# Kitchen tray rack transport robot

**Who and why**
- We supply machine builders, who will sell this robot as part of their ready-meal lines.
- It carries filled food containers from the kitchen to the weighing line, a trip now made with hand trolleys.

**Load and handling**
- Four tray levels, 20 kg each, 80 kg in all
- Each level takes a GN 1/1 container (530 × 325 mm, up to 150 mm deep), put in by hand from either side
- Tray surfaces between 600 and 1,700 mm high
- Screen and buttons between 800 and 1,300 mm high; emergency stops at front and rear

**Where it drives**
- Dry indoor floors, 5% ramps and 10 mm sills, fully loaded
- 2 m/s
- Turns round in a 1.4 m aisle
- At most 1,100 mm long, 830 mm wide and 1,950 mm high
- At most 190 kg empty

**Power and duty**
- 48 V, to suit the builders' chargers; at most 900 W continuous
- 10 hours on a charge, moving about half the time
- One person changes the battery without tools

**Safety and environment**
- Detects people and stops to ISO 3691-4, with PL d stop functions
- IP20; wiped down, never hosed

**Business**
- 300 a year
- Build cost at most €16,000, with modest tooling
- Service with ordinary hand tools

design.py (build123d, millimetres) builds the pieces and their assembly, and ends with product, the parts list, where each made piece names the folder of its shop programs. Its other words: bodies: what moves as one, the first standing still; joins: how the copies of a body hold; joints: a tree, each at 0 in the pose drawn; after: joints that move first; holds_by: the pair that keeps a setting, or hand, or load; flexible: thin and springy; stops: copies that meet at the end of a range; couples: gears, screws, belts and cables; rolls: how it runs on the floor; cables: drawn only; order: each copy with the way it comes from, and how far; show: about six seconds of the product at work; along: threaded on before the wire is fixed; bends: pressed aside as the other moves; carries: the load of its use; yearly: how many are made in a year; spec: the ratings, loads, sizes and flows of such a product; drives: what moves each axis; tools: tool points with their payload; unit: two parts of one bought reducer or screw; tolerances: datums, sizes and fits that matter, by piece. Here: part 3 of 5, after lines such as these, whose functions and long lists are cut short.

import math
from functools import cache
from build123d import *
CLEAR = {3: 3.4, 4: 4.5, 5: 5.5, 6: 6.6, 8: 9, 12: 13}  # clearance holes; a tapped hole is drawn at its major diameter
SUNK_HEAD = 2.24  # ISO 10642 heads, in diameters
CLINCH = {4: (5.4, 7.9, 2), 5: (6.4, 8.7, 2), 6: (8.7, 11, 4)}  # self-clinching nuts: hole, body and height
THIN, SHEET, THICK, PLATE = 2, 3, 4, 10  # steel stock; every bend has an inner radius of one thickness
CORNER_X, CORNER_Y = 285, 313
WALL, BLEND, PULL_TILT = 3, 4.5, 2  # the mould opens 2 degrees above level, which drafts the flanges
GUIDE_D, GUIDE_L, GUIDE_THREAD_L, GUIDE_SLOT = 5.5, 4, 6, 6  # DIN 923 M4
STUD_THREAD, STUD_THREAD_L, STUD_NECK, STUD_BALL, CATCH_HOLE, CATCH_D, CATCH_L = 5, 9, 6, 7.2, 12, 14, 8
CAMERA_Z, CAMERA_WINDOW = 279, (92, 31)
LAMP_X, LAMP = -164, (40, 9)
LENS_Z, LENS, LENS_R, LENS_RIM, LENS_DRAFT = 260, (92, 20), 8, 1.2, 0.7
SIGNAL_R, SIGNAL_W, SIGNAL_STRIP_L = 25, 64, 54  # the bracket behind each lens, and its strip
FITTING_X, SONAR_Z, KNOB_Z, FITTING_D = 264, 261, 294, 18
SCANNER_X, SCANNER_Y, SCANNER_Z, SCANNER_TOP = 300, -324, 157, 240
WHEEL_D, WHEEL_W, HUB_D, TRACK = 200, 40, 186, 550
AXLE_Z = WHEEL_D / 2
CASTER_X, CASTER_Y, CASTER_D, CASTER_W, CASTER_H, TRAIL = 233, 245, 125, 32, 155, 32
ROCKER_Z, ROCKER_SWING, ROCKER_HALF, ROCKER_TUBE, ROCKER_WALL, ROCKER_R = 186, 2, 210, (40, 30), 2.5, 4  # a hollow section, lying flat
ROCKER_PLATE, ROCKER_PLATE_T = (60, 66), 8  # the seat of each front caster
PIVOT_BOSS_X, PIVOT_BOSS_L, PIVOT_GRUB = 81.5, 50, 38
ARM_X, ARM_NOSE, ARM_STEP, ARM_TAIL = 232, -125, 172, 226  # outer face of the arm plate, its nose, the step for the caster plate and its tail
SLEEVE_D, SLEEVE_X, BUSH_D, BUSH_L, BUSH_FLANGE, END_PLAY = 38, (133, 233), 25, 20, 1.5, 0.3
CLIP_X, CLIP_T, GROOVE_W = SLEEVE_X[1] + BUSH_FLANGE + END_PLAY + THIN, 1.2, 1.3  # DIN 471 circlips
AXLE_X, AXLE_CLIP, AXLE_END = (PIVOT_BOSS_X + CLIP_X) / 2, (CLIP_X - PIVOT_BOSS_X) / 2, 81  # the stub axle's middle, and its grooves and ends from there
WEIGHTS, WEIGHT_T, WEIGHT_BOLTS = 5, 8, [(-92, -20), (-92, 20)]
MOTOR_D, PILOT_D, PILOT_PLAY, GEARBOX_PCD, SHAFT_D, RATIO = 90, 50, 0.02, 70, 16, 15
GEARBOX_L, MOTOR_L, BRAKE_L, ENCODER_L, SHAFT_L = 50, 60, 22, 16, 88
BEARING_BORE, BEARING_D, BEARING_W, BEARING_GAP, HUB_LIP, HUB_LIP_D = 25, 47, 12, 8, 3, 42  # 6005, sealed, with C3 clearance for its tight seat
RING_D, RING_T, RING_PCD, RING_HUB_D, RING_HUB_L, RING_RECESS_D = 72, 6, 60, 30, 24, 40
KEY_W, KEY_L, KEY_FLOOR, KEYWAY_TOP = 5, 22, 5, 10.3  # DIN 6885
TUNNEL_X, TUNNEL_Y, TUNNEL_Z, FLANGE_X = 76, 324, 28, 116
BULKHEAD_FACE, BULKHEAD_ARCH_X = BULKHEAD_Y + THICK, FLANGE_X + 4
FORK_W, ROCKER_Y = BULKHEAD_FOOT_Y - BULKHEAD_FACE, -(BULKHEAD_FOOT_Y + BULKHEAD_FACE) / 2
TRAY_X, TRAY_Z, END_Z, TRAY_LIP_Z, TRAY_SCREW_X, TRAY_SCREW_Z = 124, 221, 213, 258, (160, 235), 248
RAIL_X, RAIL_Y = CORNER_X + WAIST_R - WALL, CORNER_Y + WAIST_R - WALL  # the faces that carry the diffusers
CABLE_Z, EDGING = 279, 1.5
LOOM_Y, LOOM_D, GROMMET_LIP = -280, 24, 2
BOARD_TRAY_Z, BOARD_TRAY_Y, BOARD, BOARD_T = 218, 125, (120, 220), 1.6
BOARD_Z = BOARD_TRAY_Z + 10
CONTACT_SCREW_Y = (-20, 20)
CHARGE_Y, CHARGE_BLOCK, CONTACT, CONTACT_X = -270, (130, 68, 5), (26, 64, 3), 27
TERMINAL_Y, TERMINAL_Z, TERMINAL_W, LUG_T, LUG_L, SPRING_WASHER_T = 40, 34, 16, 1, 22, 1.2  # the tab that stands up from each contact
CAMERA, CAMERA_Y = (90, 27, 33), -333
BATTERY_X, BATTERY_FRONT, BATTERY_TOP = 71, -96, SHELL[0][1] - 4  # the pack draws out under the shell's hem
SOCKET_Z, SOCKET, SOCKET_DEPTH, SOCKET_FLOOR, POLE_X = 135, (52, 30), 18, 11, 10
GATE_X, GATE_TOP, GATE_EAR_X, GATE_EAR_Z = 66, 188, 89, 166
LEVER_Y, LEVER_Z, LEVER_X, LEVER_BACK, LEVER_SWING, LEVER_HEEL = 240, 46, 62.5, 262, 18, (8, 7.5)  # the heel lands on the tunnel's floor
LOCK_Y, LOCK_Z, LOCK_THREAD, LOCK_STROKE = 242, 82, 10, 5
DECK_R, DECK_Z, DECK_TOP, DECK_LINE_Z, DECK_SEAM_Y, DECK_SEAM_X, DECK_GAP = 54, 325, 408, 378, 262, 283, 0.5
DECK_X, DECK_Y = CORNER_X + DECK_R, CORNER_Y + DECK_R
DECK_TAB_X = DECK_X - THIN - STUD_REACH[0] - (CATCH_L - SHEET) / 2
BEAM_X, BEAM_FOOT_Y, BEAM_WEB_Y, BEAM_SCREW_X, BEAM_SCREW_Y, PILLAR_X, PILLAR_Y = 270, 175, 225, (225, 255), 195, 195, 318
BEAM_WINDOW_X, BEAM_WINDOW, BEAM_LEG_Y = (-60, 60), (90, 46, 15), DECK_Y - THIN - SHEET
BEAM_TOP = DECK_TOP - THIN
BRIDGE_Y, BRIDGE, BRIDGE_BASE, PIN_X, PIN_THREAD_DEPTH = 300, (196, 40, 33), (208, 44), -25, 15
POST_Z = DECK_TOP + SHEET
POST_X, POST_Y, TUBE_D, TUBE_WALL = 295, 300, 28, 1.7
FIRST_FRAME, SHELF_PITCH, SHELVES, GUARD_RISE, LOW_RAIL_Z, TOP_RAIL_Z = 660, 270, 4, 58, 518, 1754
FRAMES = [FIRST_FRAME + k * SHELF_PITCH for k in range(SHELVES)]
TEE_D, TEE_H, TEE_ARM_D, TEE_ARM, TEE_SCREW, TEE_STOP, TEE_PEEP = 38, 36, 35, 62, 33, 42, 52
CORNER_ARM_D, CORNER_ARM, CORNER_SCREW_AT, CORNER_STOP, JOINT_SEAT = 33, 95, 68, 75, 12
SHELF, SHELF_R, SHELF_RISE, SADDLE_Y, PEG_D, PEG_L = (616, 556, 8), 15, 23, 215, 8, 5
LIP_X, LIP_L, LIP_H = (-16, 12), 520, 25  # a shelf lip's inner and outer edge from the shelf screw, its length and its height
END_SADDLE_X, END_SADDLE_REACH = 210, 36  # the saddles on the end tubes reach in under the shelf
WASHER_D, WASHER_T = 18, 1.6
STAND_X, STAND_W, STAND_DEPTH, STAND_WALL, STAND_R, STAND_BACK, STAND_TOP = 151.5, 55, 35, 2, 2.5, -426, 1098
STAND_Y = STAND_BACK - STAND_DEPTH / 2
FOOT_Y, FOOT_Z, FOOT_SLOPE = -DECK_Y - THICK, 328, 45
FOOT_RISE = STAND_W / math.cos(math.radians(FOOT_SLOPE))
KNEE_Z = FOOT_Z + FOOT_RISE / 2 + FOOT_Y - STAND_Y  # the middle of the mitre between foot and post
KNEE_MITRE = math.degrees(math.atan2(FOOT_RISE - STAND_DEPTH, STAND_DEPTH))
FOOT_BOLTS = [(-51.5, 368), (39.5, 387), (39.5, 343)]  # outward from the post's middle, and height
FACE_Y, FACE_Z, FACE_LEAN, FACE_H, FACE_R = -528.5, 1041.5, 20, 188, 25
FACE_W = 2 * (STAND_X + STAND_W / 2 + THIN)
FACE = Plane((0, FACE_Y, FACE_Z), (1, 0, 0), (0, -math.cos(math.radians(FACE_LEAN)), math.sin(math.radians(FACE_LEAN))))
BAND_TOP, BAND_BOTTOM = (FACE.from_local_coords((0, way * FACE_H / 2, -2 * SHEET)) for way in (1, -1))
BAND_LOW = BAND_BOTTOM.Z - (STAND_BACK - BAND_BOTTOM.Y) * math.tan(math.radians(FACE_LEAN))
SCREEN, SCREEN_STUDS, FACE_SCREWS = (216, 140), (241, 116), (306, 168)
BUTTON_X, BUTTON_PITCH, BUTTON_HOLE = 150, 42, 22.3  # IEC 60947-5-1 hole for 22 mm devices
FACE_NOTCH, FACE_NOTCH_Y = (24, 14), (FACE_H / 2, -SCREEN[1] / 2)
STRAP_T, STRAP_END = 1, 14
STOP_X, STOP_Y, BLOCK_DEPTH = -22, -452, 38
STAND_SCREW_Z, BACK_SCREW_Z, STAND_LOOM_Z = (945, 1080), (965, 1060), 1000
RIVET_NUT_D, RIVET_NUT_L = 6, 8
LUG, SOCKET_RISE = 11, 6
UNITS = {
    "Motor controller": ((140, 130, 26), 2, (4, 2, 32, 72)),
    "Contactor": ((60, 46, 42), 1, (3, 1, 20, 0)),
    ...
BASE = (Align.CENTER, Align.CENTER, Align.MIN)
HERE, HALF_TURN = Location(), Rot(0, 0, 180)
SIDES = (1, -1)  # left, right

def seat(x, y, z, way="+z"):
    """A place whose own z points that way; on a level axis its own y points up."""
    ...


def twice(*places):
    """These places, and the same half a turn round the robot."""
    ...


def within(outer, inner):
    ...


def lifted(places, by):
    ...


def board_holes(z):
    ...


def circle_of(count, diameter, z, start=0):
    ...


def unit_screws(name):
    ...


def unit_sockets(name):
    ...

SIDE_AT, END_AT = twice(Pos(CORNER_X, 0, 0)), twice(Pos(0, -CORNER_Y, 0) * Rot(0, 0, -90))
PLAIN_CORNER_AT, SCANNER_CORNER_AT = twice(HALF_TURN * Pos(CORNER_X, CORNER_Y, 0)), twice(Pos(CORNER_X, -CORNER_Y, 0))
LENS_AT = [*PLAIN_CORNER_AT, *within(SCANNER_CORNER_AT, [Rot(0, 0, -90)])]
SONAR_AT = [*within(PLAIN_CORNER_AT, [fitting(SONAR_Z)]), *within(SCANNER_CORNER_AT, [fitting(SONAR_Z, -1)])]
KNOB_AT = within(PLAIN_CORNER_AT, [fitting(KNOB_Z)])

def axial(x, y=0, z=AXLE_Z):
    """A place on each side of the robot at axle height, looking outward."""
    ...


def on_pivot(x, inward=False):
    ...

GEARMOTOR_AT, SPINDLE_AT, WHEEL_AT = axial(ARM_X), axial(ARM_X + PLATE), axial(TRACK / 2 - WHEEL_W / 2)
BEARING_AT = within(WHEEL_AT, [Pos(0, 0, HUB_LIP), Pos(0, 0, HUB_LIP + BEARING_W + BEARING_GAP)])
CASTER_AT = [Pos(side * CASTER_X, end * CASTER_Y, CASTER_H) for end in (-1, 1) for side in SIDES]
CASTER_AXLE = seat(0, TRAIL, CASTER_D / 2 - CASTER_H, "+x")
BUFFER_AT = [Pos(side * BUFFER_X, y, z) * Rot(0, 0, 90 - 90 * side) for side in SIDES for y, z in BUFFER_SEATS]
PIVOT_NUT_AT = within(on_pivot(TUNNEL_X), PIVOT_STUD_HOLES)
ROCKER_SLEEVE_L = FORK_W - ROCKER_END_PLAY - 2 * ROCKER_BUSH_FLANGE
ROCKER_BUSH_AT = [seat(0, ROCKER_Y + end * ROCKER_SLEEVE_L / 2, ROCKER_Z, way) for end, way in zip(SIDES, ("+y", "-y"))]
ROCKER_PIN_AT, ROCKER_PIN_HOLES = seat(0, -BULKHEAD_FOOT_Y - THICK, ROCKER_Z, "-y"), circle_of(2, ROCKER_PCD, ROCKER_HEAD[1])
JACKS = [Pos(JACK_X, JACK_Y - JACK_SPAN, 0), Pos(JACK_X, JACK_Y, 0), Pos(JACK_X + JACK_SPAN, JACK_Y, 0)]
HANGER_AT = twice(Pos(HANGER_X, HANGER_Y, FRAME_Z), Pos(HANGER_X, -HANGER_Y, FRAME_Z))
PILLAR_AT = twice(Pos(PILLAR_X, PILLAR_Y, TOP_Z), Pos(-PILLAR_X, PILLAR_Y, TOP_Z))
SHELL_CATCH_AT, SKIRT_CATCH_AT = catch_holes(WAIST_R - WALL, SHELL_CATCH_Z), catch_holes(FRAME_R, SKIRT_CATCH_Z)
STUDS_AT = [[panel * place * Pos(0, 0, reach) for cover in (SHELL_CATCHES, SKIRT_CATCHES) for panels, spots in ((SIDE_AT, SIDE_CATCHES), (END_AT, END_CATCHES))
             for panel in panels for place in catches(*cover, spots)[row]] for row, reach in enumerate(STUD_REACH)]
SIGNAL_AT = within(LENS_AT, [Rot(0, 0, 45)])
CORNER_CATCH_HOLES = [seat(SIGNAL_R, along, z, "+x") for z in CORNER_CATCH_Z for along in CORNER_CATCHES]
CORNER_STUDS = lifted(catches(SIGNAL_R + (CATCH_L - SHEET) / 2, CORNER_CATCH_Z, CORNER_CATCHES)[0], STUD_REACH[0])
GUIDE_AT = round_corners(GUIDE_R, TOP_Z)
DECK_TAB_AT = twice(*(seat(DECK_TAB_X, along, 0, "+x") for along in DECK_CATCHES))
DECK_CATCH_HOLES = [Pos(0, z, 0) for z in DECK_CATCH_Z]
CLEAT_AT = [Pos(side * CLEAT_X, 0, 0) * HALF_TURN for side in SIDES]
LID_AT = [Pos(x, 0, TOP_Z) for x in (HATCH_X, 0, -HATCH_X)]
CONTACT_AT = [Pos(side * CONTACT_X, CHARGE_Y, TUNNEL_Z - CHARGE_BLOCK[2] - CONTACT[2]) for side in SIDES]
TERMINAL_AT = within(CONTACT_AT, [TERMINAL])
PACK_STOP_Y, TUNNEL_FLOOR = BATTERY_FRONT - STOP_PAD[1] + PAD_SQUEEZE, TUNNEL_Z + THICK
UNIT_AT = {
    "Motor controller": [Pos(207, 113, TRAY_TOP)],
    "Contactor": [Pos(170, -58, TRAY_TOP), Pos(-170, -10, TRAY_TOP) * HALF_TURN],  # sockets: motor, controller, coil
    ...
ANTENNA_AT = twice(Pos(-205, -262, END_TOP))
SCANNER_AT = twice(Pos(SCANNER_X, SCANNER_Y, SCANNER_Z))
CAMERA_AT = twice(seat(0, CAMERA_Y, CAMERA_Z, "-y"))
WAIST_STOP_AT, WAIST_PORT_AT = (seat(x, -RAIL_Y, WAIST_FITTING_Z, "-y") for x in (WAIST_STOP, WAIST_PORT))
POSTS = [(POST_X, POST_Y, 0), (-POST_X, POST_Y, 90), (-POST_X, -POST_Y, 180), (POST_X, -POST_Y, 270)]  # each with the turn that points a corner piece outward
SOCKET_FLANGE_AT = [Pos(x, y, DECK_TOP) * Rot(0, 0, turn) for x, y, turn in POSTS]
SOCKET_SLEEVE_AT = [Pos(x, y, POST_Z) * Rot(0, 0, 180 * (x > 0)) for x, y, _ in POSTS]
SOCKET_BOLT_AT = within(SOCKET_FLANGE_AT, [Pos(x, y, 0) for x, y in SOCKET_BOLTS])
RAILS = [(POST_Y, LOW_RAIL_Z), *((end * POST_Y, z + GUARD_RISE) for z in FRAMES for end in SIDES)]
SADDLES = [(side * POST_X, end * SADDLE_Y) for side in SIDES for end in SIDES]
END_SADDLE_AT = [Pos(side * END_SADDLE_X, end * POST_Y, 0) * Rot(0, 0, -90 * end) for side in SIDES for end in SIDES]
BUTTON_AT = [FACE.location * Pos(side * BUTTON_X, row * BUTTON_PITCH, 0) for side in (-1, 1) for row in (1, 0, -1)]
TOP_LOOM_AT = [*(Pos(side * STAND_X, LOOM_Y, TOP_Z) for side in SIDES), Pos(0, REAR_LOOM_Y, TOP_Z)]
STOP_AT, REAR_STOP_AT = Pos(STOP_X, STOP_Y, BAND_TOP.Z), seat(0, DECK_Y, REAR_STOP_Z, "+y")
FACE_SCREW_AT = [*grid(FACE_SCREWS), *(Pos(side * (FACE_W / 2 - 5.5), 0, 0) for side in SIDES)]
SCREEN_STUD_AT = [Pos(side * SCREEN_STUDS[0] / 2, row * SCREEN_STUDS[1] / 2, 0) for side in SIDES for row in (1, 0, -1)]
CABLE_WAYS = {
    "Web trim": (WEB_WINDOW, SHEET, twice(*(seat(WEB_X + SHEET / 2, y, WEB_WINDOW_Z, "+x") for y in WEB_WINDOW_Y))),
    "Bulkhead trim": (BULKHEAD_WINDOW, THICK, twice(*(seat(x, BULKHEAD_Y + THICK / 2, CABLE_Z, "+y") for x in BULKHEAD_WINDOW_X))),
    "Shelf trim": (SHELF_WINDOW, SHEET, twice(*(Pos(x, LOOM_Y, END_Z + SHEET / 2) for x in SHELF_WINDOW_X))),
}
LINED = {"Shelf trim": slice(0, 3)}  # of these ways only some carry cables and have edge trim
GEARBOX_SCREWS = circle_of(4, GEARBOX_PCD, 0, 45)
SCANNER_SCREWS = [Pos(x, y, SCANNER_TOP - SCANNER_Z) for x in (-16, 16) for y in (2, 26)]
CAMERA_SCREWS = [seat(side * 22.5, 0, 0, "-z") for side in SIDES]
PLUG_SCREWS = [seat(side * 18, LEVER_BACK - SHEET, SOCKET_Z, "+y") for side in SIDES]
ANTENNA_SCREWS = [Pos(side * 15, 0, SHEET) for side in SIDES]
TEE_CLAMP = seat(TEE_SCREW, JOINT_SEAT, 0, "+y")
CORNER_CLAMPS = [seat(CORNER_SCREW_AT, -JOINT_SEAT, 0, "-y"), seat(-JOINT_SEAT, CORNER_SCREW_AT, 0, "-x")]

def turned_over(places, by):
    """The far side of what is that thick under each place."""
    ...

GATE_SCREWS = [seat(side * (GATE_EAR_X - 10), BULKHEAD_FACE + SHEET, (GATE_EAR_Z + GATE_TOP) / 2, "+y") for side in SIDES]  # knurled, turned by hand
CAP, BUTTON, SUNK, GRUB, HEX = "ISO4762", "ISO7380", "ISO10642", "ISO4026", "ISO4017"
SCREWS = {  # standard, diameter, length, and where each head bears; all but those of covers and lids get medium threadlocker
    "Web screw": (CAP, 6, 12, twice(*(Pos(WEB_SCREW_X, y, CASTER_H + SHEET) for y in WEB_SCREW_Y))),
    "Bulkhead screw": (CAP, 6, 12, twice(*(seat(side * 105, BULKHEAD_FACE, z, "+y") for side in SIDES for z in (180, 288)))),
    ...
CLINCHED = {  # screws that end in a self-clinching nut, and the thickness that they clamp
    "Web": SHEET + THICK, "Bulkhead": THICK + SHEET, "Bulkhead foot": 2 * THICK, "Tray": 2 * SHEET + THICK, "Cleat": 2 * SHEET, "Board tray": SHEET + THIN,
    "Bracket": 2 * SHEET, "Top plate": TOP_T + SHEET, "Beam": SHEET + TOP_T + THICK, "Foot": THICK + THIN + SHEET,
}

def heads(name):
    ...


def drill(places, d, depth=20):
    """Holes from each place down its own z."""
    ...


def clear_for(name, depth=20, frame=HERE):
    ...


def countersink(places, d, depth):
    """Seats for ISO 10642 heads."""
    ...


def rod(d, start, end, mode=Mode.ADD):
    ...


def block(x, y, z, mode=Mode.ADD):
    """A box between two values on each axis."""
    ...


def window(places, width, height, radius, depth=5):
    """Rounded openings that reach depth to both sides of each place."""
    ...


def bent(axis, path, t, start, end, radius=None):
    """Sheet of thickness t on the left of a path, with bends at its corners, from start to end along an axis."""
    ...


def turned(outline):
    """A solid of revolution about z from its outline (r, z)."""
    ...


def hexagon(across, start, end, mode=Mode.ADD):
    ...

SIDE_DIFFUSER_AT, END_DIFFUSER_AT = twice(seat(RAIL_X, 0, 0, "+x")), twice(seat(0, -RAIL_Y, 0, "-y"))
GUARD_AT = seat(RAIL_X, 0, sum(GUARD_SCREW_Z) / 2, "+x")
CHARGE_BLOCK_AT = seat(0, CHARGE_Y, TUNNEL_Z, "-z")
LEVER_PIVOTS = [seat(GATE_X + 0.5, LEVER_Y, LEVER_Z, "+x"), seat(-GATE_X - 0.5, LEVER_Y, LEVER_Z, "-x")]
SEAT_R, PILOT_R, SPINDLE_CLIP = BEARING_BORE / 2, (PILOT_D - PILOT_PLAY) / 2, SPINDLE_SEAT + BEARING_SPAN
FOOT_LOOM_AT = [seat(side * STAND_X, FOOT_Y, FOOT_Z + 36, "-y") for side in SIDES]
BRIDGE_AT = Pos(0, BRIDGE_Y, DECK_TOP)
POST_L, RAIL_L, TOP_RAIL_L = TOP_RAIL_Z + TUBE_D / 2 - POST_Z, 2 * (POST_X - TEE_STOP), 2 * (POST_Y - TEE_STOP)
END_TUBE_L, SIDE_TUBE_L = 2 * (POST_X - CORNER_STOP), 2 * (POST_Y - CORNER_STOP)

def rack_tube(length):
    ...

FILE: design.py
def make_end_tube():
    return rack_tube(END_TUBE_L)


def make_side_tube():
    return rack_tube(SIDE_TUBE_L)


SHELF_HOLES, PEG_DEPTH = [Pos(side * POST_X, 0, SHELF[2]) for side in SIDES], PEG_L + 0.5
PEG_HOLES = [*(seat(x, y, 0, "-z") for x, y in (*SADDLES, (0, 0))), *within(END_SADDLE_AT, [seat(END_SADDLE_REACH, 0, 0, "-z")])]


def make_shelf():
    with BuildPart() as shelf:
        with BuildSketch():
            RectangleRounded(*SHELF[:2], SHELF_R)
        extrude(amount=SHELF[2])
        drill(SHELF_HOLES, CLEAR[6])
        drill(PEG_HOLES, PEG_D, PEG_DEPTH)
    return shelf.part


def make_shelf_lip():
    """Its upright stops a sliding container, and its foot lies outside that, under the shelf screw."""
    with BuildPart() as lip:
        add(bent("y", [(LIP_X[0], LIP_H), (LIP_X[0], 0), (LIP_X[1], 0)], SHEET, -LIP_L / 2, LIP_L / 2))
        fillet(lip.edges().filter_by(Axis.X).group_by(Axis.Z)[-1], 10)
        drill([Pos(0, 0, SHEET)], CLEAR[6])
    return lip.part


# Console
STAND_L = STAND_TOP - KNEE_Z
FOOT_L = (FOOT_Y - STAND_Y) / math.cos(math.radians(FOOT_SLOPE))


def mitred_tube(depth, length, start, end):
    """Steel tube along z, STAND_W by depth; each end rises toward +y by its angle."""
    low, high = (depth * math.tan(math.radians(angle)) for angle in (start, end))
    with BuildPart() as tube:
        with BuildSketch(Plane.XY.offset(-100)):
            RectangleRounded(STAND_W, depth, STAND_R)
            RectangleRounded(STAND_W - 2 * STAND_WALL, depth - 2 * STAND_WALL, STAND_R - STAND_WALL, mode=Mode.SUBTRACT)
        extrude(amount=length + 200)
        with BuildSketch(Plane.YZ):
            Polygon((-depth, -low), (depth, low), (depth, length + high), (-depth, length - high), align=None)
        extrude(amount=STAND_W, both=True, mode=Mode.INTERSECT)
    return tube.part


def both_flanks(z):  # so that one post serves left and right
    return twice(seat(STAND_W / 2, 0, z - KNEE_Z, "+x"))

STAND_HOLES = [*(place for z in STAND_SCREW_Z for place in both_flanks(z)), *(seat(0, STAND_DEPTH / 2, z - KNEE_Z, "+y") for z in BACK_SCREW_Z)]


def make_console_post():
    with BuildPart() as post:
        add(mitred_tube(STAND_DEPTH, STAND_L, KNEE_MITRE, 0))
        drill(STAND_HOLES, RIVET_NUT_D, 5)
        drill(both_flanks(STAND_LOOM_Z), LOOM_D, 5)
    return post.part


def make_console_foot():
    return mitred_tube(STAND_W, FOOT_L, FOOT_SLOPE, KNEE_MITRE - FOOT_SLOPE)


FOOT_AT = [Pos(side * STAND_X, FOOT_Y, FOOT_Z + FOOT_RISE / 2) * Rot(FOOT_SLOPE, 0, 0) for side in SIDES]
FOOT_COVER_AT = within(FOOT_AT, [seat(0, -STAND_W / 2, 1 - STAND_W / 2, "-y")])


def make_foot_cover():
    """The plate along the underside of a foot, from the foot plate to the knee."""
    with BuildPart() as cover:
        Box(STAND_W, round((FOOT_Y - STAND_BACK + STAND_DEPTH) / math.cos(math.radians(FOOT_SLOPE))) - 3, THIN, align=(Align.CENTER, Align.MIN, Align.MIN))
        fillet(cover.edges().filter_by(Axis.Z), 1)
    return cover.part


def make_foot_plate():
    with BuildPart() as plate:
        with BuildSketch():
            with Locations((8.5, FOOT_Z + FOOT_RISE / 2)):
                RectangleRounded(STAND_W + 23, FOOT_RISE + 4, 3)
            with Locations((FOOT_BOLTS[0][0] + 8, FOOT_BOLTS[0][1] - 8)):
                RectangleRounded(36, 38, 9)
        extrude(amount=THICK)
        drill([Pos(x, z, THICK) for x, z in FOOT_BOLTS], CLEAR[6])
        drill([Pos(0, FOOT_LOOM_AT[0].position.Z, THICK)], LOOM_D)
    return plate.part


def make_console_band():
    back, notch = STAND_BACK - 0.8, STAND_X - STAND_W / 2 - 0.5
    with BuildPart() as form:
        with BuildSketch(Plane.YZ):
            Polygon((back, BAND_TOP.Z), (BAND_TOP.Y, BAND_TOP.Z), (BAND_BOTTOM.Y, BAND_BOTTOM.Z), (back, BAND_LOW + 0.8 * math.tan(math.radians(FACE_LEAN))), align=None)
        extrude(amount=FACE_W / 2, both=True)
        fillet([e for e in form.edges() if abs(e.tangent_at().Y) > 0.8], FACE_R)
    with BuildPart() as gaps:  # where the posts come in, and the seam
        ear = FACE_R + 3
        with BuildSketch(Plane.YZ.offset(notch)):
            front = STAND_BACK - STAND_DEPTH - 1
            Polygon((front, BAND_LOW - 9), (STAND_BACK, BAND_LOW - 9), (STAND_BACK, BAND_LOW + ear + 1), (front, BAND_LOW + ear + 14), align=None)
        extrude(amount=STAND_W + 10, dir=(1, 0, 0))
        mirror(about=Plane.YZ)
        block((-0.2, 0.2), (FACE_Y - 50, STAND_BACK), (BAND_LOW - 9, FACE_Z))
    skin = [f for f in form.faces() if abs(f.normal_at().Y) < 0.6]
    with BuildPart() as band:
        add([Solid.thicken(patch, -THIN) for f in skin for patch in (f - gaps.part).faces()])
        drill([STOP_AT], BUTTON_HOLE, 5)
        clear_for("Console screw", 5)
    return band.part


def make_console_frame():
    with BuildPart() as frame:
        with BuildSketch():
            RectangleRounded(FACE_W, FACE_H, FACE_R)
            RectangleRounded(FACE_W - 22, FACE_H - 36, 8, mode=Mode.SUBTRACT)
        extrude(amount=SHEET)
        drill(lifted(FACE_SCREW_AT, SHEET), 3)
    return frame.part


def make_console_face():
    with BuildPart() as face:
        with BuildSketch():
            RectangleRounded(FACE_W, FACE_H, FACE_R)
            RectangleRounded(*SCREEN, 3, mode=Mode.SUBTRACT)
            with Locations(*((0, y) for y in FACE_NOTCH_Y)):
                RectangleRounded(*FACE_NOTCH, 4, mode=Mode.SUBTRACT)
        extrude(amount=-SHEET)
        drill(within([FACE.location.inverse()], BUTTON_AT), BUTTON_HOLE)
        drill(SCREEN_STUD_AT, 3)
        countersink(FACE_SCREW_AT, 3, 5)
    return face.part


STRAP_AT = axial(FACE_W / 2, STAND_Y, sum(STAND_SCREW_Z) / 2)


def make_console_strap():
    with BuildPart() as strap:
        with BuildSketch():
            RectangleRounded(STAND_DEPTH - 1, STAND_SCREW_Z[1] - STAND_SCREW_Z[0] + 2 * STRAP_END, 10)
        extrude(amount=STRAP_T)
        clear_for("Console screw", frame=STRAP_AT[0])
    return strap.part


CONSOLE_BACK_AT = seat(0, STAND_BACK, (BAND_TOP.Z + BAND_LOW) / 2, "+y")


def make_console_back():
    with BuildPart() as back:
        with BuildSketch():
            RectangleRounded(FACE_W, BAND_TOP.Z - BAND_LOW, FACE_R)
        extrude(amount=THIN)
        clear_for("Back screw", frame=CONSOLE_BACK_AT)
    return back.part


# Bought parts


@cache
def make_screw(kind, d, length):
    r, key = d / 2, {3: 2, 4: 2.5, 5: 3, 6: 4, 8: 5}[d]
    tip = [(0, -length), (r - 0.1 * d, -length), (r, 0.1 * d - length)]
    cap, dome = {3: 2.75, 4: 3.5, 5: 4.25, 6: 5, 8: 6.5}[d], {3: 2.85, 4: 3.8, 5: 4.75, 6: 5.25, 8: 7}[d]
    head, top = {
        CAP: ([(r, 0), (cap, 0), (cap, 0.9 * d), (cap - 0.1 * d, d)], d),
        BUTTON: ([(r, 0), (dome, 0), (dome, 0.08 * d), (0.8 * dome, 0.36 * d), (0.5 * dome, 0.55 * d)], 0.55 * d),
        SUNK: ([(r, r - SUNK_HEAD * r), (SUNK_HEAD * r, 0)], 0),
        GRUB: ([(r, 0)], 0),
        HEX: ([(r, 0)], 0),
    }[kind]
    with BuildPart() as screw:
        add(turned([*tip, *head, (0, top)]))
        if kind == HEX:
            hexagon(2 * cap, 0, {4: 2.8, 6: 4}[d])
        else:
            hexagon({CAP: key + 1 - 0.5 * (d < 5), GRUB: r}.get(kind, key), top - 0.4 * d, top, Mode.SUBTRACT)
    return screw.part


def make_nut(d, across, height):
    with BuildPart() as nut:
        hexagon(across, 0, height)
        rod(d, 0, height, Mode.SUBTRACT)
    return nut.part


def make_lock_nut(d, across, height, overall):
    with BuildPart() as nut:
        hexagon(across, 0, height)
        rod(0.94 * across, height, overall)
        rod(d, 0, overall, Mode.SUBTRACT)
    return nut.part


def make_jack_nut():
    with BuildPart() as nut:
        add(make_lock_nut(5, 8, 4.4, 7.1))
        add(make_ring(5, (11.8, 0, 1)))
    return nut.part


def make_clinch_nut(d):
    hole, body, height = CLINCH[d]
    return make_ring(d, (hole, -0.9, 0), (body, 0, height))


def make_dome_nut():
    with BuildPart() as nut:
        rod(9.5, 0, 12)
        fillet(nut.edges().sort_by(Axis.Z)[-1], 4.5)
        hexagon(10, 0, 7)
        add(turned([(0, 0), (8, 0), (8, 1), (5, 5), (0, 5)]))
        rod(6, 0, 7.2, Mode.SUBTRACT)
    return nut.part


def make_ring(bore, *steps):
    """Washers, bushes, studs and the like: steps are diameter, from, to."""
    with BuildPart() as ring:
        for step in steps:
            rod(*step)
        if bore:
            rod(bore, -200, 200, Mode.SUBTRACT)
    return ring.part


def make_circlip(groove, width):
    with BuildPart() as clip:
        with BuildSketch():
            with Locations((-0.6, 0)):
                Circle(groove / 2 + width - 0.6)
            with Locations((groove / 2 + 1.5, 0)):
                RectangleRounded(5, 11, 2)
            Circle(groove / 2, mode=Mode.SUBTRACT)
            with Locations((groove / 2, 0)):
                Rectangle(12, 2, mode=Mode.SUBTRACT)
            with Locations((groove / 2 + 1.8, 3.2), (groove / 2 + 1.8, -3.2)):
                Circle(1, mode=Mode.SUBTRACT)
        extrude(amount=CLIP_T)
    return clip.part


def make_grommet(panel):
    with BuildPart() as grommet:
        for start in (-panel - GROMMET_LIP, 0):
            rod(LOOM_D + 2 * GROMMET_LIP, start, start + GROMMET_LIP)
        rod(LOOM_D, -panel, 0)
        rod(LOOM_D - 2 * GROMMET_LIP, -20, 20, Mode.SUBTRACT)
        fillet(grommet.edges().filter_by(GeomType.CIRCLE).group_by(Axis.Z)[0] + grommet.edges().filter_by(GeomType.CIRCLE).group_by(Axis.Z)[-1], 1.2)
    return grommet.part


def make_trim(name):
    """A U-section strip, laid round an opening."""
    (width, height, radius), panel, _ = CABLE_WAYS[name]
    with BuildPart() as trim:
        for more, half, mode in ((EDGING, panel / 2 + EDGING, Mode.ADD), (2 * EDGING, panel / 2, Mode.SUBTRACT), (0, panel / 2, Mode.ADD), (-EDGING, panel, Mode.SUBTRACT)):
            with BuildSketch():
                RectangleRounded(width + 2 * more, height + 2 * more, radius + more)
            extrude(amount=half, both=True, mode=mode)
    return trim.part


def make_ball_stud(reach, shank=True):
    """Its collar bears on a boss at z = 0, or without a shank is welded on there; its ball stands behind the grommet."""
    neck = reach + CATCH_L
    with BuildPart() as stud:
        add(make_ring(0, (8, 0, reach), (STUD_NECK, reach, neck)))
        if shank:
            rod(STUD_THREAD, -STUD_THREAD_L, 0)
            hexagon(8, 0, 5)
        with Locations((0, 0, neck + math.sqrt(STUD_BALL ** 2 - STUD_NECK ** 2) / 2 - 0.1)):
            Sphere(STUD_BALL / 2)
    return stud.part


def make_catch(panel):
    """A rubber grommet, with a cone that leads it into its hole and a funnel that leads the ball in."""
    front, back, bore, waist, rim = (CATCH_L - panel) / 2, -(CATCH_L + panel) / 2, STUD_NECK / 2, CATCH_HOLE / 2, CATCH_D / 2
    return turned([(bore, back), (waist - 0.5, back), (rim, -panel - 0.5), (rim, -panel), (waist, -panel), (waist, 0), (rim, 0), (rim, front), (bore + 0.8, front), (bore, front - 2)])


def make_thumb_screw():
    return make_ring(0, (5, -8, 0), (10, 0, 7.5), (20, 7.5, 11.5))  # the knurl is left off


LUG_PORT = seat(0, LUG_L, 3.2, "+y")


def make_ring_lug():
    with BuildPart() as lug:
        rod(10, 0, LUG_T)
        block((-3, 3), (0, LUG_L - 6), (0, LUG_T))
        socket_at([LUG_PORT], 6, 11)
        rod(5.3, 0, LUG_T, Mode.SUBTRACT)
    return lug.part


def make_shoulder_screw():
    with BuildPart() as screw:
        add(make_ring(0, (10, 0, 4), (6, -4, 0), (5, -13.5, -4)))
        hexagon(3, 1.5, 4, Mode.SUBTRACT)
    return screw.part


def make_guide_screw():
    with BuildPart() as screw:
        add(make_ring(0, (4, -GUIDE_THREAD_L, 0), (GUIDE_D, 0, GUIDE_L), (8.5, GUIDE_L, GUIDE_L + 2.4)))
        block((-0.5, 0.5), (-5, 5), (GUIDE_L + 1.2, GUIDE_L + 3), Mode.SUBTRACT)
    return screw.part


def make_lock_body():
    with BuildPart() as body:
        add(make_ring(0, (LOCK_THREAD, -SHEET, 16)))
        hexagon(12, 0, 5)
        rod(5.1, -SHEET, 16, Mode.SUBTRACT)
    return body.part


def make_lock_pin():
    return turned([(0, -7), (2, -7), (2.5, -6.5), (2.5, 16), (5, 16), (5, 22), (9, 25), (9, 28), (0, 29)])


KEY_AT = seat(KEY_FLOOR, 0, TRACK / 2 + WHEEL_W / 2 + RING_HUB_L / 2 - ARM_X, "+x")


def make_key():
    with BuildPart() as key:
        with BuildSketch():
            SlotOverall(KEY_L, KEY_W, rotation=90)
        extrude(amount=KEY_W)
    return key.part


MOTOR_END = -GEARBOX_L - MOTOR_L
BRAKE_END = MOTOR_END - BRAKE_L
MOTOR_PORT, BRAKE_PORT = seat(0, MOTOR_D / 2 + 6, MOTOR_END + 42, "+y"), seat(-40, 0, BRAKE_END + 7, "-x")
ENCODER_PORTS = [seat(-34, way * 7, BRAKE_END - 8, "-x") for way in SIDES]  # encoder with Hall tracks; second output


def socket_at(places, d=12, length=9):
    with Locations(*places):
        Cylinder(d / 2, length, align=(Align.CENTER, Align.CENTER, Align.MAX))


def make_gearbox_case():
    with BuildPart() as case:
        rod(MOTOR_D, -GEARBOX_L, 0)
        rod(PILOT_D - PILOT_PLAY, 0, 4)
        for d, start, end in ((66, 6 - GEARBOX_L, -15), (30.1, -15, -2), (SHAFT_D + 0.1, -GEARBOX_L, 4)):
            rod(d, start, end, Mode.SUBTRACT)
        drill(GEARBOX_SCREWS, 6, 14)
    return case.part


def make_gearbox_carrier():
    with BuildPart() as carrier:
        for step in ((64, 6.2 - GEARBOX_L, -15.2), (30, -15.2, -2.2), (SHAFT_D - 0.02, -2.2, SHAFT_L)):
            rod(*step)
        chamfer(carrier.edges().sort_by(Axis.Z)[-1], 0.5)
        rod(14.2, -GEARBOX_L, -22, Mode.SUBTRACT)
        with Locations(KEY_AT):
            add(make_key(), mode=Mode.SUBTRACT)
    return carrier.part


def make_motor_stator():
    with BuildPart() as stator:
        rod(MOTOR_D, MOTOR_END, -GEARBOX_L)
        chamfer(stator.edges().filter_by(GeomType.CIRCLE), 1.5)
        socket_at([MOTOR_PORT], 18)
        rod(50, MOTOR_END + 7.8, -GEARBOX_L - 7.8, Mode.SUBTRACT)
        rod(12.1, MOTOR_END, -GEARBOX_L, Mode.SUBTRACT)
    return stator.part


def make_motor_rotor():  # shaft, sun pinion, magnet drum, brake disc and encoder disc
    return make_ring(0, (12, BRAKE_END - 11, -GEARBOX_L), (14, -GEARBOX_L + 0.5, -23), (12, -GEARBOX_L, -30), (49, MOTOR_END + 8, -GEARBOX_L - 8), (52, MOTOR_END - 7, MOTOR_END - 3), (36, BRAKE_END - 9, BRAKE_END - 7))


def make_brake():
    with BuildPart() as brake:
        rod(68, BRAKE_END, MOTOR_END)
        socket_at([BRAKE_PORT], 10)
        rod(54, MOTOR_END - 7.2, MOTOR_END - 2.8, Mode.SUBTRACT)
        rod(14, BRAKE_END, MOTOR_END, Mode.SUBTRACT)
    return brake.part


def make_encoder():
    with BuildPart() as encoder:
        rod(56, BRAKE_END - ENCODER_L, BRAKE_END)
        socket_at(ENCODER_PORTS, 10)
        rod(42, BRAKE_END - 12, BRAKE_END, Mode.SUBTRACT)
    return encoder.part


def make_caster_head():
    return make_ring(0, (12, 0, 26), (60, -8, 0), (20, -20.2, -8), (30, -24, -20.2))


def make_caster_fork():
    low, half = CASTER_D / 2 - CASTER_H, CASTER_W / 2 + 1
    with BuildPart() as fork:
        with BuildSketch(Plane.YZ) as cheek:
            Polygon((-24, -15), (TRAIL - 13, low - 12), (TRAIL + 14, low - 12), (26, -15), align=None)
            fillet(cheek.vertices().group_by(Axis.Y)[0], 10)
        extrude(amount=half + 3.5, both=True)
        block((-half, half), (-60, 60), (-120, -20), Mode.SUBTRACT)
        rod(66, -20, -8.2)
        rod(20.1, -20, 0, Mode.SUBTRACT)
        with Locations(CASTER_AXLE):
            add(make_ring(0, (12, -half, half), (17, half, half + 9), (17, -half - 9, -half)))
    return fork.part


def make_caster_wheel():
    with BuildPart() as wheel:
        Cylinder(CASTER_D / 2, CASTER_W)
        fillet(wheel.edges().filter_by(GeomType.CIRCLE), 8)
        for side in SIDES:
            with BuildSketch(Plane.XY.offset(side * CASTER_W / 2)):
                Circle(48)
                Circle(18, mode=Mode.SUBTRACT)
            extrude(amount=6, both=True, mode=Mode.SUBTRACT)
        Hole(6.05)
    return wheel.part


def make_battery():
    y = BULKHEAD_FACE
    with BuildPart() as pack:
        block((-BATTERY_X, BATTERY_X), (BATTERY_FRONT, y), (TUNNEL_FLOOR, BATTERY_TOP))
        fillet(pack.edges().filter_by(Axis.Y), 6)
        block((-50, 50), (y, y + 24), (BATTERY_TOP - 10, BATTERY_TOP))  # handle
        block((-40, 40), (y, y + 16), (GATE_TOP, BATTERY_TOP), Mode.SUBTRACT)
        block((-SOCKET[0] / 2, SOCKET[0] / 2), (y, y + SOCKET_DEPTH), (SOCKET_Z - SOCKET[1] / 2, SOCKET_Z + SOCKET[1] / 2))
        window([seat(0, y + SOCKET_DEPTH, SOCKET_Z, "+y")], SOCKET[0] - 6, SOCKET[1] - 6, 3, SOCKET_FLOOR)
    return pack.part


POLE_AT = [Pos(side * POLE_X, 0, SOCKET_Z) for side in SIDES]
POLE_PORT = Pos(0, LEVER_BACK - 13, SOCKET[1] / 2)
SIGNAL_PINS, PILOT_PORT = [seat(4 * k, BULKHEAD_FACE + SOCKET_DEPTH - SOCKET_FLOOR, SOCKET_Z - 7, "-y") for k in range(-2, 3)], Pos(21, 0, SOCKET_Z + 3) * POLE_PORT


def make_plug_pole():
    """A sprung butt contact with its cable lug."""
    y = POLE_PORT.position.Y
    with BuildPart() as pole:
        block((-4, 4), (BULKHEAD_FACE + SOCKET_DEPTH - SOCKET_FLOOR, y + 4), (-3, 3))
        block((-4, 4), (y - 4, y + 4), (0, SOCKET[1] / 2))
    return pole.part


def make_battery_plug():
    y = BULKHEAD_FACE + SOCKET_DEPTH
    with BuildPart() as plug:
        block((-SOCKET[0] / 2, SOCKET[0] / 2), (y, LEVER_BACK - SHEET), (SOCKET_Z - SOCKET[1] / 2, SOCKET_Z + SOCKET[1] / 2))
        with BuildSketch(Plane(seat(0, y, SOCKET_Z, "-y"))):
            RectangleRounded(SOCKET[0] - 8, SOCKET[1] - 9, 3)
        extrude(amount=10)
        socket_at(SIGNAL_PINS, 2, 2)
        socket_at([PILOT_PORT], 8, 4)
        drill(PLUG_SCREWS, 4, 12)
        with Locations(*POLE_AT):
            add(make_plug_pole(), mode=Mode.SUBTRACT)
    return plug.part


def make_unit(name):
    length, width, height = UNITS[name][0]
    with BuildPart() as unit:
        with BuildSketch():
            RectangleRounded(length, width, 4)
        extrude(amount=height)
        chamfer(unit.edges().group_by(Axis.Z)[-1], 1.5)
        with BuildSketch():
            RectangleRounded(length, width + 2 * LUG, 4)
        extrude(amount=SHEET)
        if name in ("Computer", "Motor controller"):  # cooling fins
            with Locations(*((x, 0, height) for x in range(-60, 61, 8))):
                Box(2, 48, SOCKET_RISE, align=BASE)
        with Locations(*unit_sockets(name)):
            Box(15, 12, SOCKET_RISE, align=(Align.CENTER, Align.CENTER, Align.MAX))
        drill(unit_screws(name), CLEAR[3])
    return unit.part


ANTENNA_PORT = seat(0, -12, 14, "-y")


def make_antenna():
    with BuildPart() as antenna:
        add(turned([(0, 0), (8, 0), (8, 22), (5, 28), (4, 80), (0, 82)]))
        with BuildSketch():
            SlotOverall(42, 16)
        extrude(amount=SHEET)
        socket_at([ANTENNA_PORT], 7)
        drill(ANTENNA_SCREWS, CLEAR[3])
    return antenna.part


SCANNER_PORT = seat(0, 48, SCANNER_TOP - SCANNER_Z - 12, "+y")


def make_scanner():
    with BuildPart() as scanner:
        add(turned([(0, 0), (39, 0), (40, 2), (38, 27), (35, 32), (29, 33), (29, 48), (0, 48)]))
        with BuildSketch(Plane.XY.offset(48)):
            RectangleRounded(84, 84, 26)
        extrude(amount=SCANNER_TOP - SCANNER_Z - 48)
        socket_at([SCANNER_PORT])
        drill(SCANNER_SCREWS, 5, 9)
    return scanner.part


CAMERA_PORT = seat(-CAMERA[0] / 2 - 5, 0, 10, "-x")


def make_camera():
    with BuildPart() as camera:
        with BuildSketch():
            RectangleRounded(*CAMERA[:2], 4)
        extrude(amount=CAMERA[2])
        for x, d in ((-22, 9), (4, 16), (30, 9)):  # lenses
            with Locations((x, 0, CAMERA[2])):
                add(turned([(0, 0), (d / 2, 0), (d / 2, 2), (d / 2 - 1.5, 2), (d / 2 - 2, 0.8), (0, 1.5)]))
        socket_at([CAMERA_PORT], 9)
        drill(CAMERA_SCREWS, 4, 7)
    return camera.part


SIGNAL_PORT, LAMP_PORT = (seat(length / 2 + 3, 0, 2.5, "+x") for length in (SIGNAL_STRIP_L, LAMP[0]))


def make_short_strip(length, port):
    with BuildPart() as strip:
        Box(length, 8, 1, align=BASE)
        with GridLocations(10, 0, length // 10, 1):
            Box(5, 5, 2.4, align=BASE)
        socket_at([port], 4.6, 6)
    return strip.part


STRIP_L = 360
STRIP_AT = twice(seat(RAIL_X - 11, 0, TRAY_Z, "-z") * Rot(0, 0, 90), seat(-20, 11 - RAIL_Y, END_Z, "-z"))
STRIP_PORT = Pos(-STRIP_L / 2 + 5, 0, 7)


def make_light_strip():
    with BuildPart() as strip:
        Box(STRIP_L, 8, 1, align=BASE)
        with GridLocations(28, 0, 12, 1):
            Box(5, 5, 2.4, align=BASE)
        socket_at([STRIP_PORT], 6, 6)
    return strip.part


def make_sonar():
    return turned([(0, -20), (FITTING_D / 2, -20), (FITTING_D / 2, 0), (13, 0), (13, 1.5), (11, 3), (7.5, 3), (7, 1.5), (6, 1.5), (5.5, 2.5), (0, 2.5)])


def make_knob_switch():
    with BuildPart() as switch:
        add(turned([(0, -26), (FITTING_D / 2, -26), (FITTING_D / 2, 0), (13.5, 0), (13.5, 3), (11, 5), (7, 6), (5.5, 15), (0, 15)]))
        with Locations((0, 0, 20)):
            Sphere(8)
    return switch.part


def make_button(dimple=False):
    middle = [(2, 4.1), (1.6, 3.5), (0, 3.5)] if dimple else [(0, 4.2)]
    return turned([(0, -22), (11, -22), (11, 0), (14.5, 0), (14.5, 2.5), (13.5, 4), (11.5, 4), (11.5, 2.5), (11, 2.5), (11, 3.6), *middle])


def make_stop_collar(height):
    return turned([(8, -22), (11, -22), (11, 0), (15.5, 0), (15, height), (8, height)])


def make_stop_head(neck, d, height):
    """The mushroom stands on its collar, at z = neck."""
    with BuildPart() as head:
        add(turned([(0, -22), (8, -22), (8, neck), (d / 2 - 3, neck), (d / 2 - 3, height - 10), (d / 2, height - 9), (d / 2, height), (0, height)]))
        fillet(head.edges().sort_by(Axis.Z)[-1], 3)
    return head.part


BLOCK_SIDE_PORT = seat(-14, 0, -24, "-x")  # the waist stop is wired from the side, clear of the rocker's pin


def make_contact_block(modules=1):
    """Holder and snap-on contact modules; z = 0 bears on the back of the panel."""
    with BuildPart() as holder:
        block((-15, 15), (-19, 19), (-12, 0))
        with Locations((0, 0, 4 - BLOCK_DEPTH)):
            with GridLocations(16, 0, modules, 1):
                Box(12, 34, BLOCK_DEPTH - 16, align=BASE)
        block((-6 * modules, 6 * modules), (-6, 6), (-BLOCK_DEPTH, -BLOCK_DEPTH + 4))
        rod(22, -22, 0, Mode.SUBTRACT)
    return holder.part


def make_charge_socket():
    """Its two poles and its pilot lie deep in 3 mm holes, out of a finger's reach."""
    with BuildPart() as socket:
        add(turned([(0, -28), (11, -28), (11, 0), (15, 0), (15, 5), (13, 6), (8, 6), (8, -1), (0, -1)]))
        drill(circle_of(3, 8, -1, 90), 3, 8)
    return socket.part


SCREEN_DEPTH, KEY_INPUT_X, LOOP_DEPTH = 32, 100, 52  # the panel, its button inputs and the leads behind it


def make_touchscreen():
    with BuildPart() as screen:
        with BuildSketch(Plane.XY.offset(-SHEET)):
            RectangleRounded(SCREEN[0] + 10, SCREEN[1] + 6, 4)
        extrude(amount=-SCREEN_DEPTH)
        with BuildSketch(Plane.XY.offset(-SHEET)):
            with GridLocations(0, SCREEN_STUDS[1] / 2, 1, 3):
                RectangleRounded(SCREEN_STUDS[0] + 12, 14, 3)
        extrude(amount=-THIN)
        with BuildSketch(Plane.XY.offset(-SHEET)):
            RectangleRounded(SCREEN[0] - 1, SCREEN[1] - 1, 3)
        extrude(amount=SHEET - 1)
        drill(SCREEN_STUD_AT, CLEAR[3])
    return screen.part


def joint_arm(steps, stop, clamp, slit_from=0, nut=False):
    """A slit arm along +x that takes a tube up to stop; clamp is its screw."""
    with BuildPart() as arm:
        with Locations(seat(0, 0, 0, "+x")):
            add(turned([(0, 0), *steps, (steps[-1][0] - 1.5, steps[-1][1] + 1.5), (0, steps[-1][1] + 1.5)]))
    with BuildPart() as cuts:
        with Locations(seat(stop, 0, 0, "+x")):
            Cylinder(TUBE_D / 2, 40, align=BASE)
        block((slit_from, 100), (-0.4, 0.4), (-25, 25))
        with Locations(clamp):
            add(make_ring(0, (9.5, 0, 12), (CLEAR[5], -JOINT_SEAT, 0), (CLEAR[5] if nut else 5, -32, -JOINT_SEAT)))
        if nut:
            with Locations(clamp * Pos(0, 0, -2 * JOINT_SEAT)):
                Box(13, 8.3, 10, align=(Align.CENTER, Align.CENTER, Align.MAX))
    return arm.part, cuts.part


def tee_joint(height, nut=False, closed=False):
    arm, cuts = joint_arm([(TEE_ARM_D / 2, 0), (TEE_ARM_D / 2, TEE_ARM - 1.5)], TEE_STOP, TEE_CLAMP, nut=nut)
    with BuildPart() as tee:
        Cylinder(TEE_D / 2, height)
        fillet(tee.edges().filter_by(GeomType.CIRCLE), 3.5)
        add(arm)
        add(cuts, mode=Mode.SUBTRACT)
        rod(TUBE_D, -height, TUBE_D / 2 if closed else height, Mode.SUBTRACT)
    return tee.part


def make_tee():
    with BuildPart() as tee:
        add(tee_joint(TEE_H, nut=True))
        drill([Pos(TEE_PEEP, 0, TEE_ARM_D / 2)], 4, 6)  # it shows that the tube is home
    return tee.part


def make_elbow():
    with BuildPart() as elbow:
        add(tee_joint(TEE_H + 1, closed=True))
        drill([seat(-TEE_D / 2, 0, 0, "-x")], 4, 6)
    return elbow.part


SHELF_BOSS = seat(0, -SHELF_RISE, 0, "-y")


def make_shelf_tee():
    with BuildPart() as tee:
        add(tee_joint(TEE_H + 12))
        socket_at([SHELF_BOSS], 11, 7)
        drill([SHELF_BOSS], 6, 8)
    return tee.part


def make_corner_joint():
    steps = [(18, 0), (18, 50), (CORNER_ARM_D / 2, 53), (CORNER_ARM_D / 2, CORNER_ARM - 1.5)]
    arm, cuts = joint_arm(steps, CORNER_STOP, CORNER_CLAMPS[0])
    _, second = joint_arm(steps, CORNER_STOP, seat(CORNER_SCREW_AT, JOINT_SEAT, 0, "+y"), 28)
    with BuildPart() as corner:
        Cylinder(TEE_D / 2 + 1, TEE_H + 2)
        fillet(corner.edges().filter_by(GeomType.CIRCLE), 4)
        add([arm, Rot(0, 0, 90) * arm])
        add([cuts, Rot(0, 0, 90) * second], mode=Mode.SUBTRACT)
        rod(TUBE_D, -TEE_H, TEE_H, Mode.SUBTRACT)
    return corner.part


def make_saddle(d, reach=0):
    """It lies on a tube or arm of that diameter along y; its peg stands reach beside it."""
    with BuildPart() as saddle:
        block((-12, 12), (-9, 9), (d / 4, SHELF_RISE))
        block((0, reach + 12), (-9, 9), (SHELF_RISE - 8, SHELF_RISE))
        with Locations((reach, 0, SHELF_RISE)):
            Cylinder((PEG_D + 0.08) / 2, PEG_L, align=BASE)  # the peg's barbs are left off
        drill([seat(0, 10, 0, "+y")], d)
    return saddle.part


# Where each copy stands
ALONG_X, ALONG_Y = Rot(0, 90, 0), Rot(90, 0, 0)
AT = {
    **{name: screw[3] for name, screw in SCREWS.items()},
    **{f"{use} nut": turned_over(heads(f"{use} screw"), grip) for use, grip in CLINCHED.items()},
    **{name: places[LINED.get(name, slice(None))] for name, (_, _, places) in CABLE_WAYS.items()},
    **UNIT_AT,
    **dict.fromkeys(("Tunnel", "Rear bulkhead", "Rear beam", "Power tray", "Top plate", "Board tray", "Pack stop", "Stop bracket", "Battery", "Battery gate", "Battery lever", "Battery plug", "Deck cover", "Console band"), [HERE]),
    **dict.fromkeys(("Front bulkhead", "Control tray", "Deck beam"), [HALF_TURN]),
    **dict.fromkeys(("Web", "End shelf", "Skirt frame", "Scanner skirt frame", "Scanner bracket", "Camera bracket", "Waist corner"), twice(HERE)),
    **dict.fromkeys(("Drive flange", "Gearbox case", "Gearbox carrier", "Motor stator", "Motor rotor"), GEARMOTOR_AT),
    **dict.fromkeys(("Brake", "Encoder"), [GEARMOTOR_AT[0], GEARMOTOR_AT[1] * HALF_TURN]),  # their plugs face forward
    **dict.fromkeys(("Caster head", "Caster fork"), CASTER_AT),
    **dict.fromkeys(("Wheel hub", "Tyre"), WHEEL_AT),
    **dict.fromkeys(("Bearing inner ring", "Bearing outer ring"), BEARING_AT),
    **dict.fromkeys(("Inner spacer", "Outer spacer"), lifted(WHEEL_AT, HUB_LIP + BEARING_W)),

    **dict.fromkeys(("Skirt end", "Shell end", "Camera hood", "Lamp lens"), END_AT),
    **dict.fromkeys(("Corner lens", "Skirt corner"), LENS_AT),
    **dict.fromkeys(("Console face", "Touchscreen"), [FACE.location]),
    **dict.fromkeys(("Stop collar", "Stop head"), [STOP_AT, REAR_STOP_AT]),
    **dict.fromkeys(("Waist stop collar", "Waist stop head"), [WAIST_STOP_AT]),
    **dict.fromkeys(("Lock body", "Lock pin"), [seat(LEVER_X - SHEET, LOCK_Y, LOCK_Z, "-x")]),
    "Skirt side": SIDE_AT,
    "Shell corner": PLAIN_CORNER_AT,
    "Shell scanner corner": SCANNER_CORNER_AT,
    "Signal bracket": SIGNAL_AT,
    "Signal strip": within(SIGNAL_AT, [seat(SIGNAL_R, 0, LENS_Z, "+x")]),
    "Status lamp": twice(seat(LAMP_X, -RAIL_Y, CAMERA_Z, "-y") * HALF_TURN),
    "Corner guide": GUIDE_AT,
    "Corner stud": turned_over(within(SIGNAL_AT, CORNER_STUDS), 0),
    "Corner catch": within(SIGNAL_AT, CORNER_CATCH_HOLES),
    "Jack stud": twice(*lifted(JACKS, END_Z)),
    "Lower jack nut": twice(*turned_over(JACKS, -SCANNER_TOP)),
    "Upper jack nut": twice(*lifted(JACKS, SCANNER_TOP + SHEET)),
    "Tray cleat": CLEAT_AT,
    "Power guard": [GUARD_AT],
    "Caster gusset": [seat(0, ROCKER_Y + end * (ROCKER_TUBE[0] + THICK) / 2, 0, way) * Pos(0, 0, -THICK / 2) for way in ("-y", "+y") for end in SIDES],
    "Rocker beam": [seat(0, ROCKER_Y, ROCKER_Z, "+x")],
    "Rocker sleeve": lifted(ROCKER_BUSH_AT[1:], -ROCKER_SLEEVE_L),
    "Rocker plate": [Pos(side * CASTER_X, ROCKER_Y, CASTER_H) for side in SIDES],
    "Rocker bush": ROCKER_BUSH_AT,
    "Rocker pin": [ROCKER_PIN_AT],
    "Pack pad": [seat(side * 30, PACK_STOP_Y, TUNNEL_FLOOR + 34, "-y") for side in SIDES],
    "Gate screw": GATE_SCREWS,
    "Shell left": SIDE_AT[:1],
    "Shell right": SIDE_AT[1:],
    "Side diffuser": SIDE_DIFFUSER_AT,
    "Front diffuser": END_DIFFUSER_AT[:1],
    "Rear diffuser": END_DIFFUSER_AT[1:],
    "Light strip": STRIP_AT,
    "Sonar": SONAR_AT,
    "Knob switch": KNOB_AT,
    "Fitting nut": lifted([*SONAR_AT, *KNOB_AT], -WALL - 4),
    "Charge socket": [WAIST_PORT_AT],
    "Socket nut": lifted([WAIST_PORT_AT], -SHEET - 4),
    "Scanner": SCANNER_AT,
    "Camera": CAMERA_AT,
    "Antenna": ANTENNA_AT,
    "Hanger": HANGER_AT,
    "Plug pole": POLE_AT,
    "Plate grommet": TOP_LOOM_AT,
    "Post grommet": [seat(side * (STAND_X - STAND_W / 2), STAND_Y, STAND_LOOM_Z, way) for side, way in zip(SIDES, ("-x", "+x"))],
    "Foot grommet": FOOT_LOOM_AT,
    "Lid": LID_AT,
    "Short stud": turned_over(STUDS_AT[0], 0),
    "Long stud": turned_over(STUDS_AT[1], 0),
    "Shell catch": SHELL_CATCH_AT,
    "Skirt catch": SKIRT_CATCH_AT,
    "Carrier board": [Pos(0, 0, BOARD_Z)],
    "Board standoff": board_holes(BOARD_TRAY_Z),
    "Charge block": [CHARGE_BLOCK_AT],
    "Charge contact": CONTACT_AT,
    "Contact nut": within(CONTACT_AT, [Pos(0, y, CONTACT[2] + CHARGE_BLOCK[2]) for y in CONTACT_SCREW_Y]),
    "Ring lug": TERMINAL_AT,
    "Terminal washer": lifted(TERMINAL_AT, LUG_T),
    "Terminal nut": lifted(TERMINAL_AT, LUG_T + SPRING_WASHER_T),
    "Lever pivot": LEVER_PIVOTS,
    "Lever nut": turned_over(LEVER_PIVOTS, 4 + SHEET),
    "Pivot stud": lifted(PIVOT_NUT_AT, -PLATE - THICK),
    "Pivot nut": PIVOT_NUT_AT,
    "Pivot plate": on_pivot(TUNNEL_X),
    "Pivot boss": on_pivot(PIVOT_BOSS_X),
    "Pivot axle": on_pivot(AXLE_X),
    "Spacer disc": on_pivot(CLIP_X - THIN),
    "Axle circlip": [*on_pivot(CLIP_X), *on_pivot(PIVOT_BOSS_X, inward=True)],
    "Arm plate": [seat(side * (ARM_X - PLATE / 2) - PLATE / 2, 0, AXLE_Z, "+x") for side in SIDES],
    "Caster plate": CASTER_AT[2:],
    "Buffer pad": lifted(BUFFER_AT, -PLATE),
    "Pivot sleeve": on_pivot(SLEEVE_X[0]),
    "Pivot bush": [place for pair in zip(on_pivot(SLEEVE_X[1]), on_pivot(SLEEVE_X[0], inward=True)) for place in pair],
    "Traction plate": [seat(side * (ARM_X - PLATE - (k + 0.5) * WEIGHT_T) - WEIGHT_T / 2, 0, AXLE_Z, "+x") for side in SIDES for k in range(WEIGHTS)],
    "Buffer": BUFFER_AT,
    "Spindle": SPINDLE_AT,
    "Spindle circlip": lifted(SPINDLE_AT, SPINDLE_CLIP),
    "Wheel ring": lifted(WHEEL_AT, WHEEL_W),
    "Key": within(GEARMOTOR_AT, [KEY_AT]),
    "Caster wheel": within(CASTER_AT, [CASTER_AXLE]),
    "Caster nut": [*lifted(CASTER_AT[:2], ROCKER_PLATE_T), *lifted(CASTER_AT[2:], PLATE)],
    "Pillar": PILLAR_AT,
    "Deck corner": twice(Pos(CORNER_X, CORNER_Y, DECK_Z), Pos(CORNER_X, -CORNER_Y, BEAM_TOP) * Rot(180, 0, 0)),
    "Deck side": twice(seat(DECK_X - THIN, 0, DECK_Z, "+x")),
    "Deck tab": DECK_TAB_AT,
    "Deck catch": within(DECK_TAB_AT, DECK_CATCH_HOLES),
    "Deck stud": turned_over(within(DECK_TAB_AT, DECK_CATCH_HOLES), DECK_TAB_X + THIN - DECK_X),
    "Socket stud": lifted(SOCKET_BOLT_AT, -THIN - SHEET),
    "Deck gusset": [seat(side * STAND_X + wall * STAND_W / 2, -(BEAM_LEG_Y + BEAM_WEB_Y) / 2, (BEAM_TOP - SHEET + FOOT_Z) / 2, "+x") for side in SIDES for wall in SIDES],
    "Bridge base": [BRIDGE_AT],
    "Bridge": lifted([BRIDGE_AT], SHEET),
    "Deck pin": [BRIDGE_AT * Pos(PIN_X, 0, SHEET)],
    "Socket flange": SOCKET_FLANGE_AT,
    "Socket sleeve": SOCKET_SLEEVE_AT,
    "Socket washer": lifted(SOCKET_BOLT_AT, SHEET),
    "Dome nut": lifted(SOCKET_BOLT_AT, SHEET + WASHER_T),
    "Rack post": [Pos(x, y, POST_Z + POST_L / 2) for x, y, _ in POSTS],
    "Rail": [Pos(0, y, z) * ALONG_X for y, z in RAILS],
    "Top rail": [Pos(side * POST_X, 0, TOP_RAIL_Z) * ALONG_Y for side in SIDES],
    "End tube": [Pos(0, end * POST_Y, z) * ALONG_X for z in FRAMES for end in SIDES],
    "Side tube": [Pos(side * POST_X, 0, z) * ALONG_Y for z in FRAMES for side in SIDES],
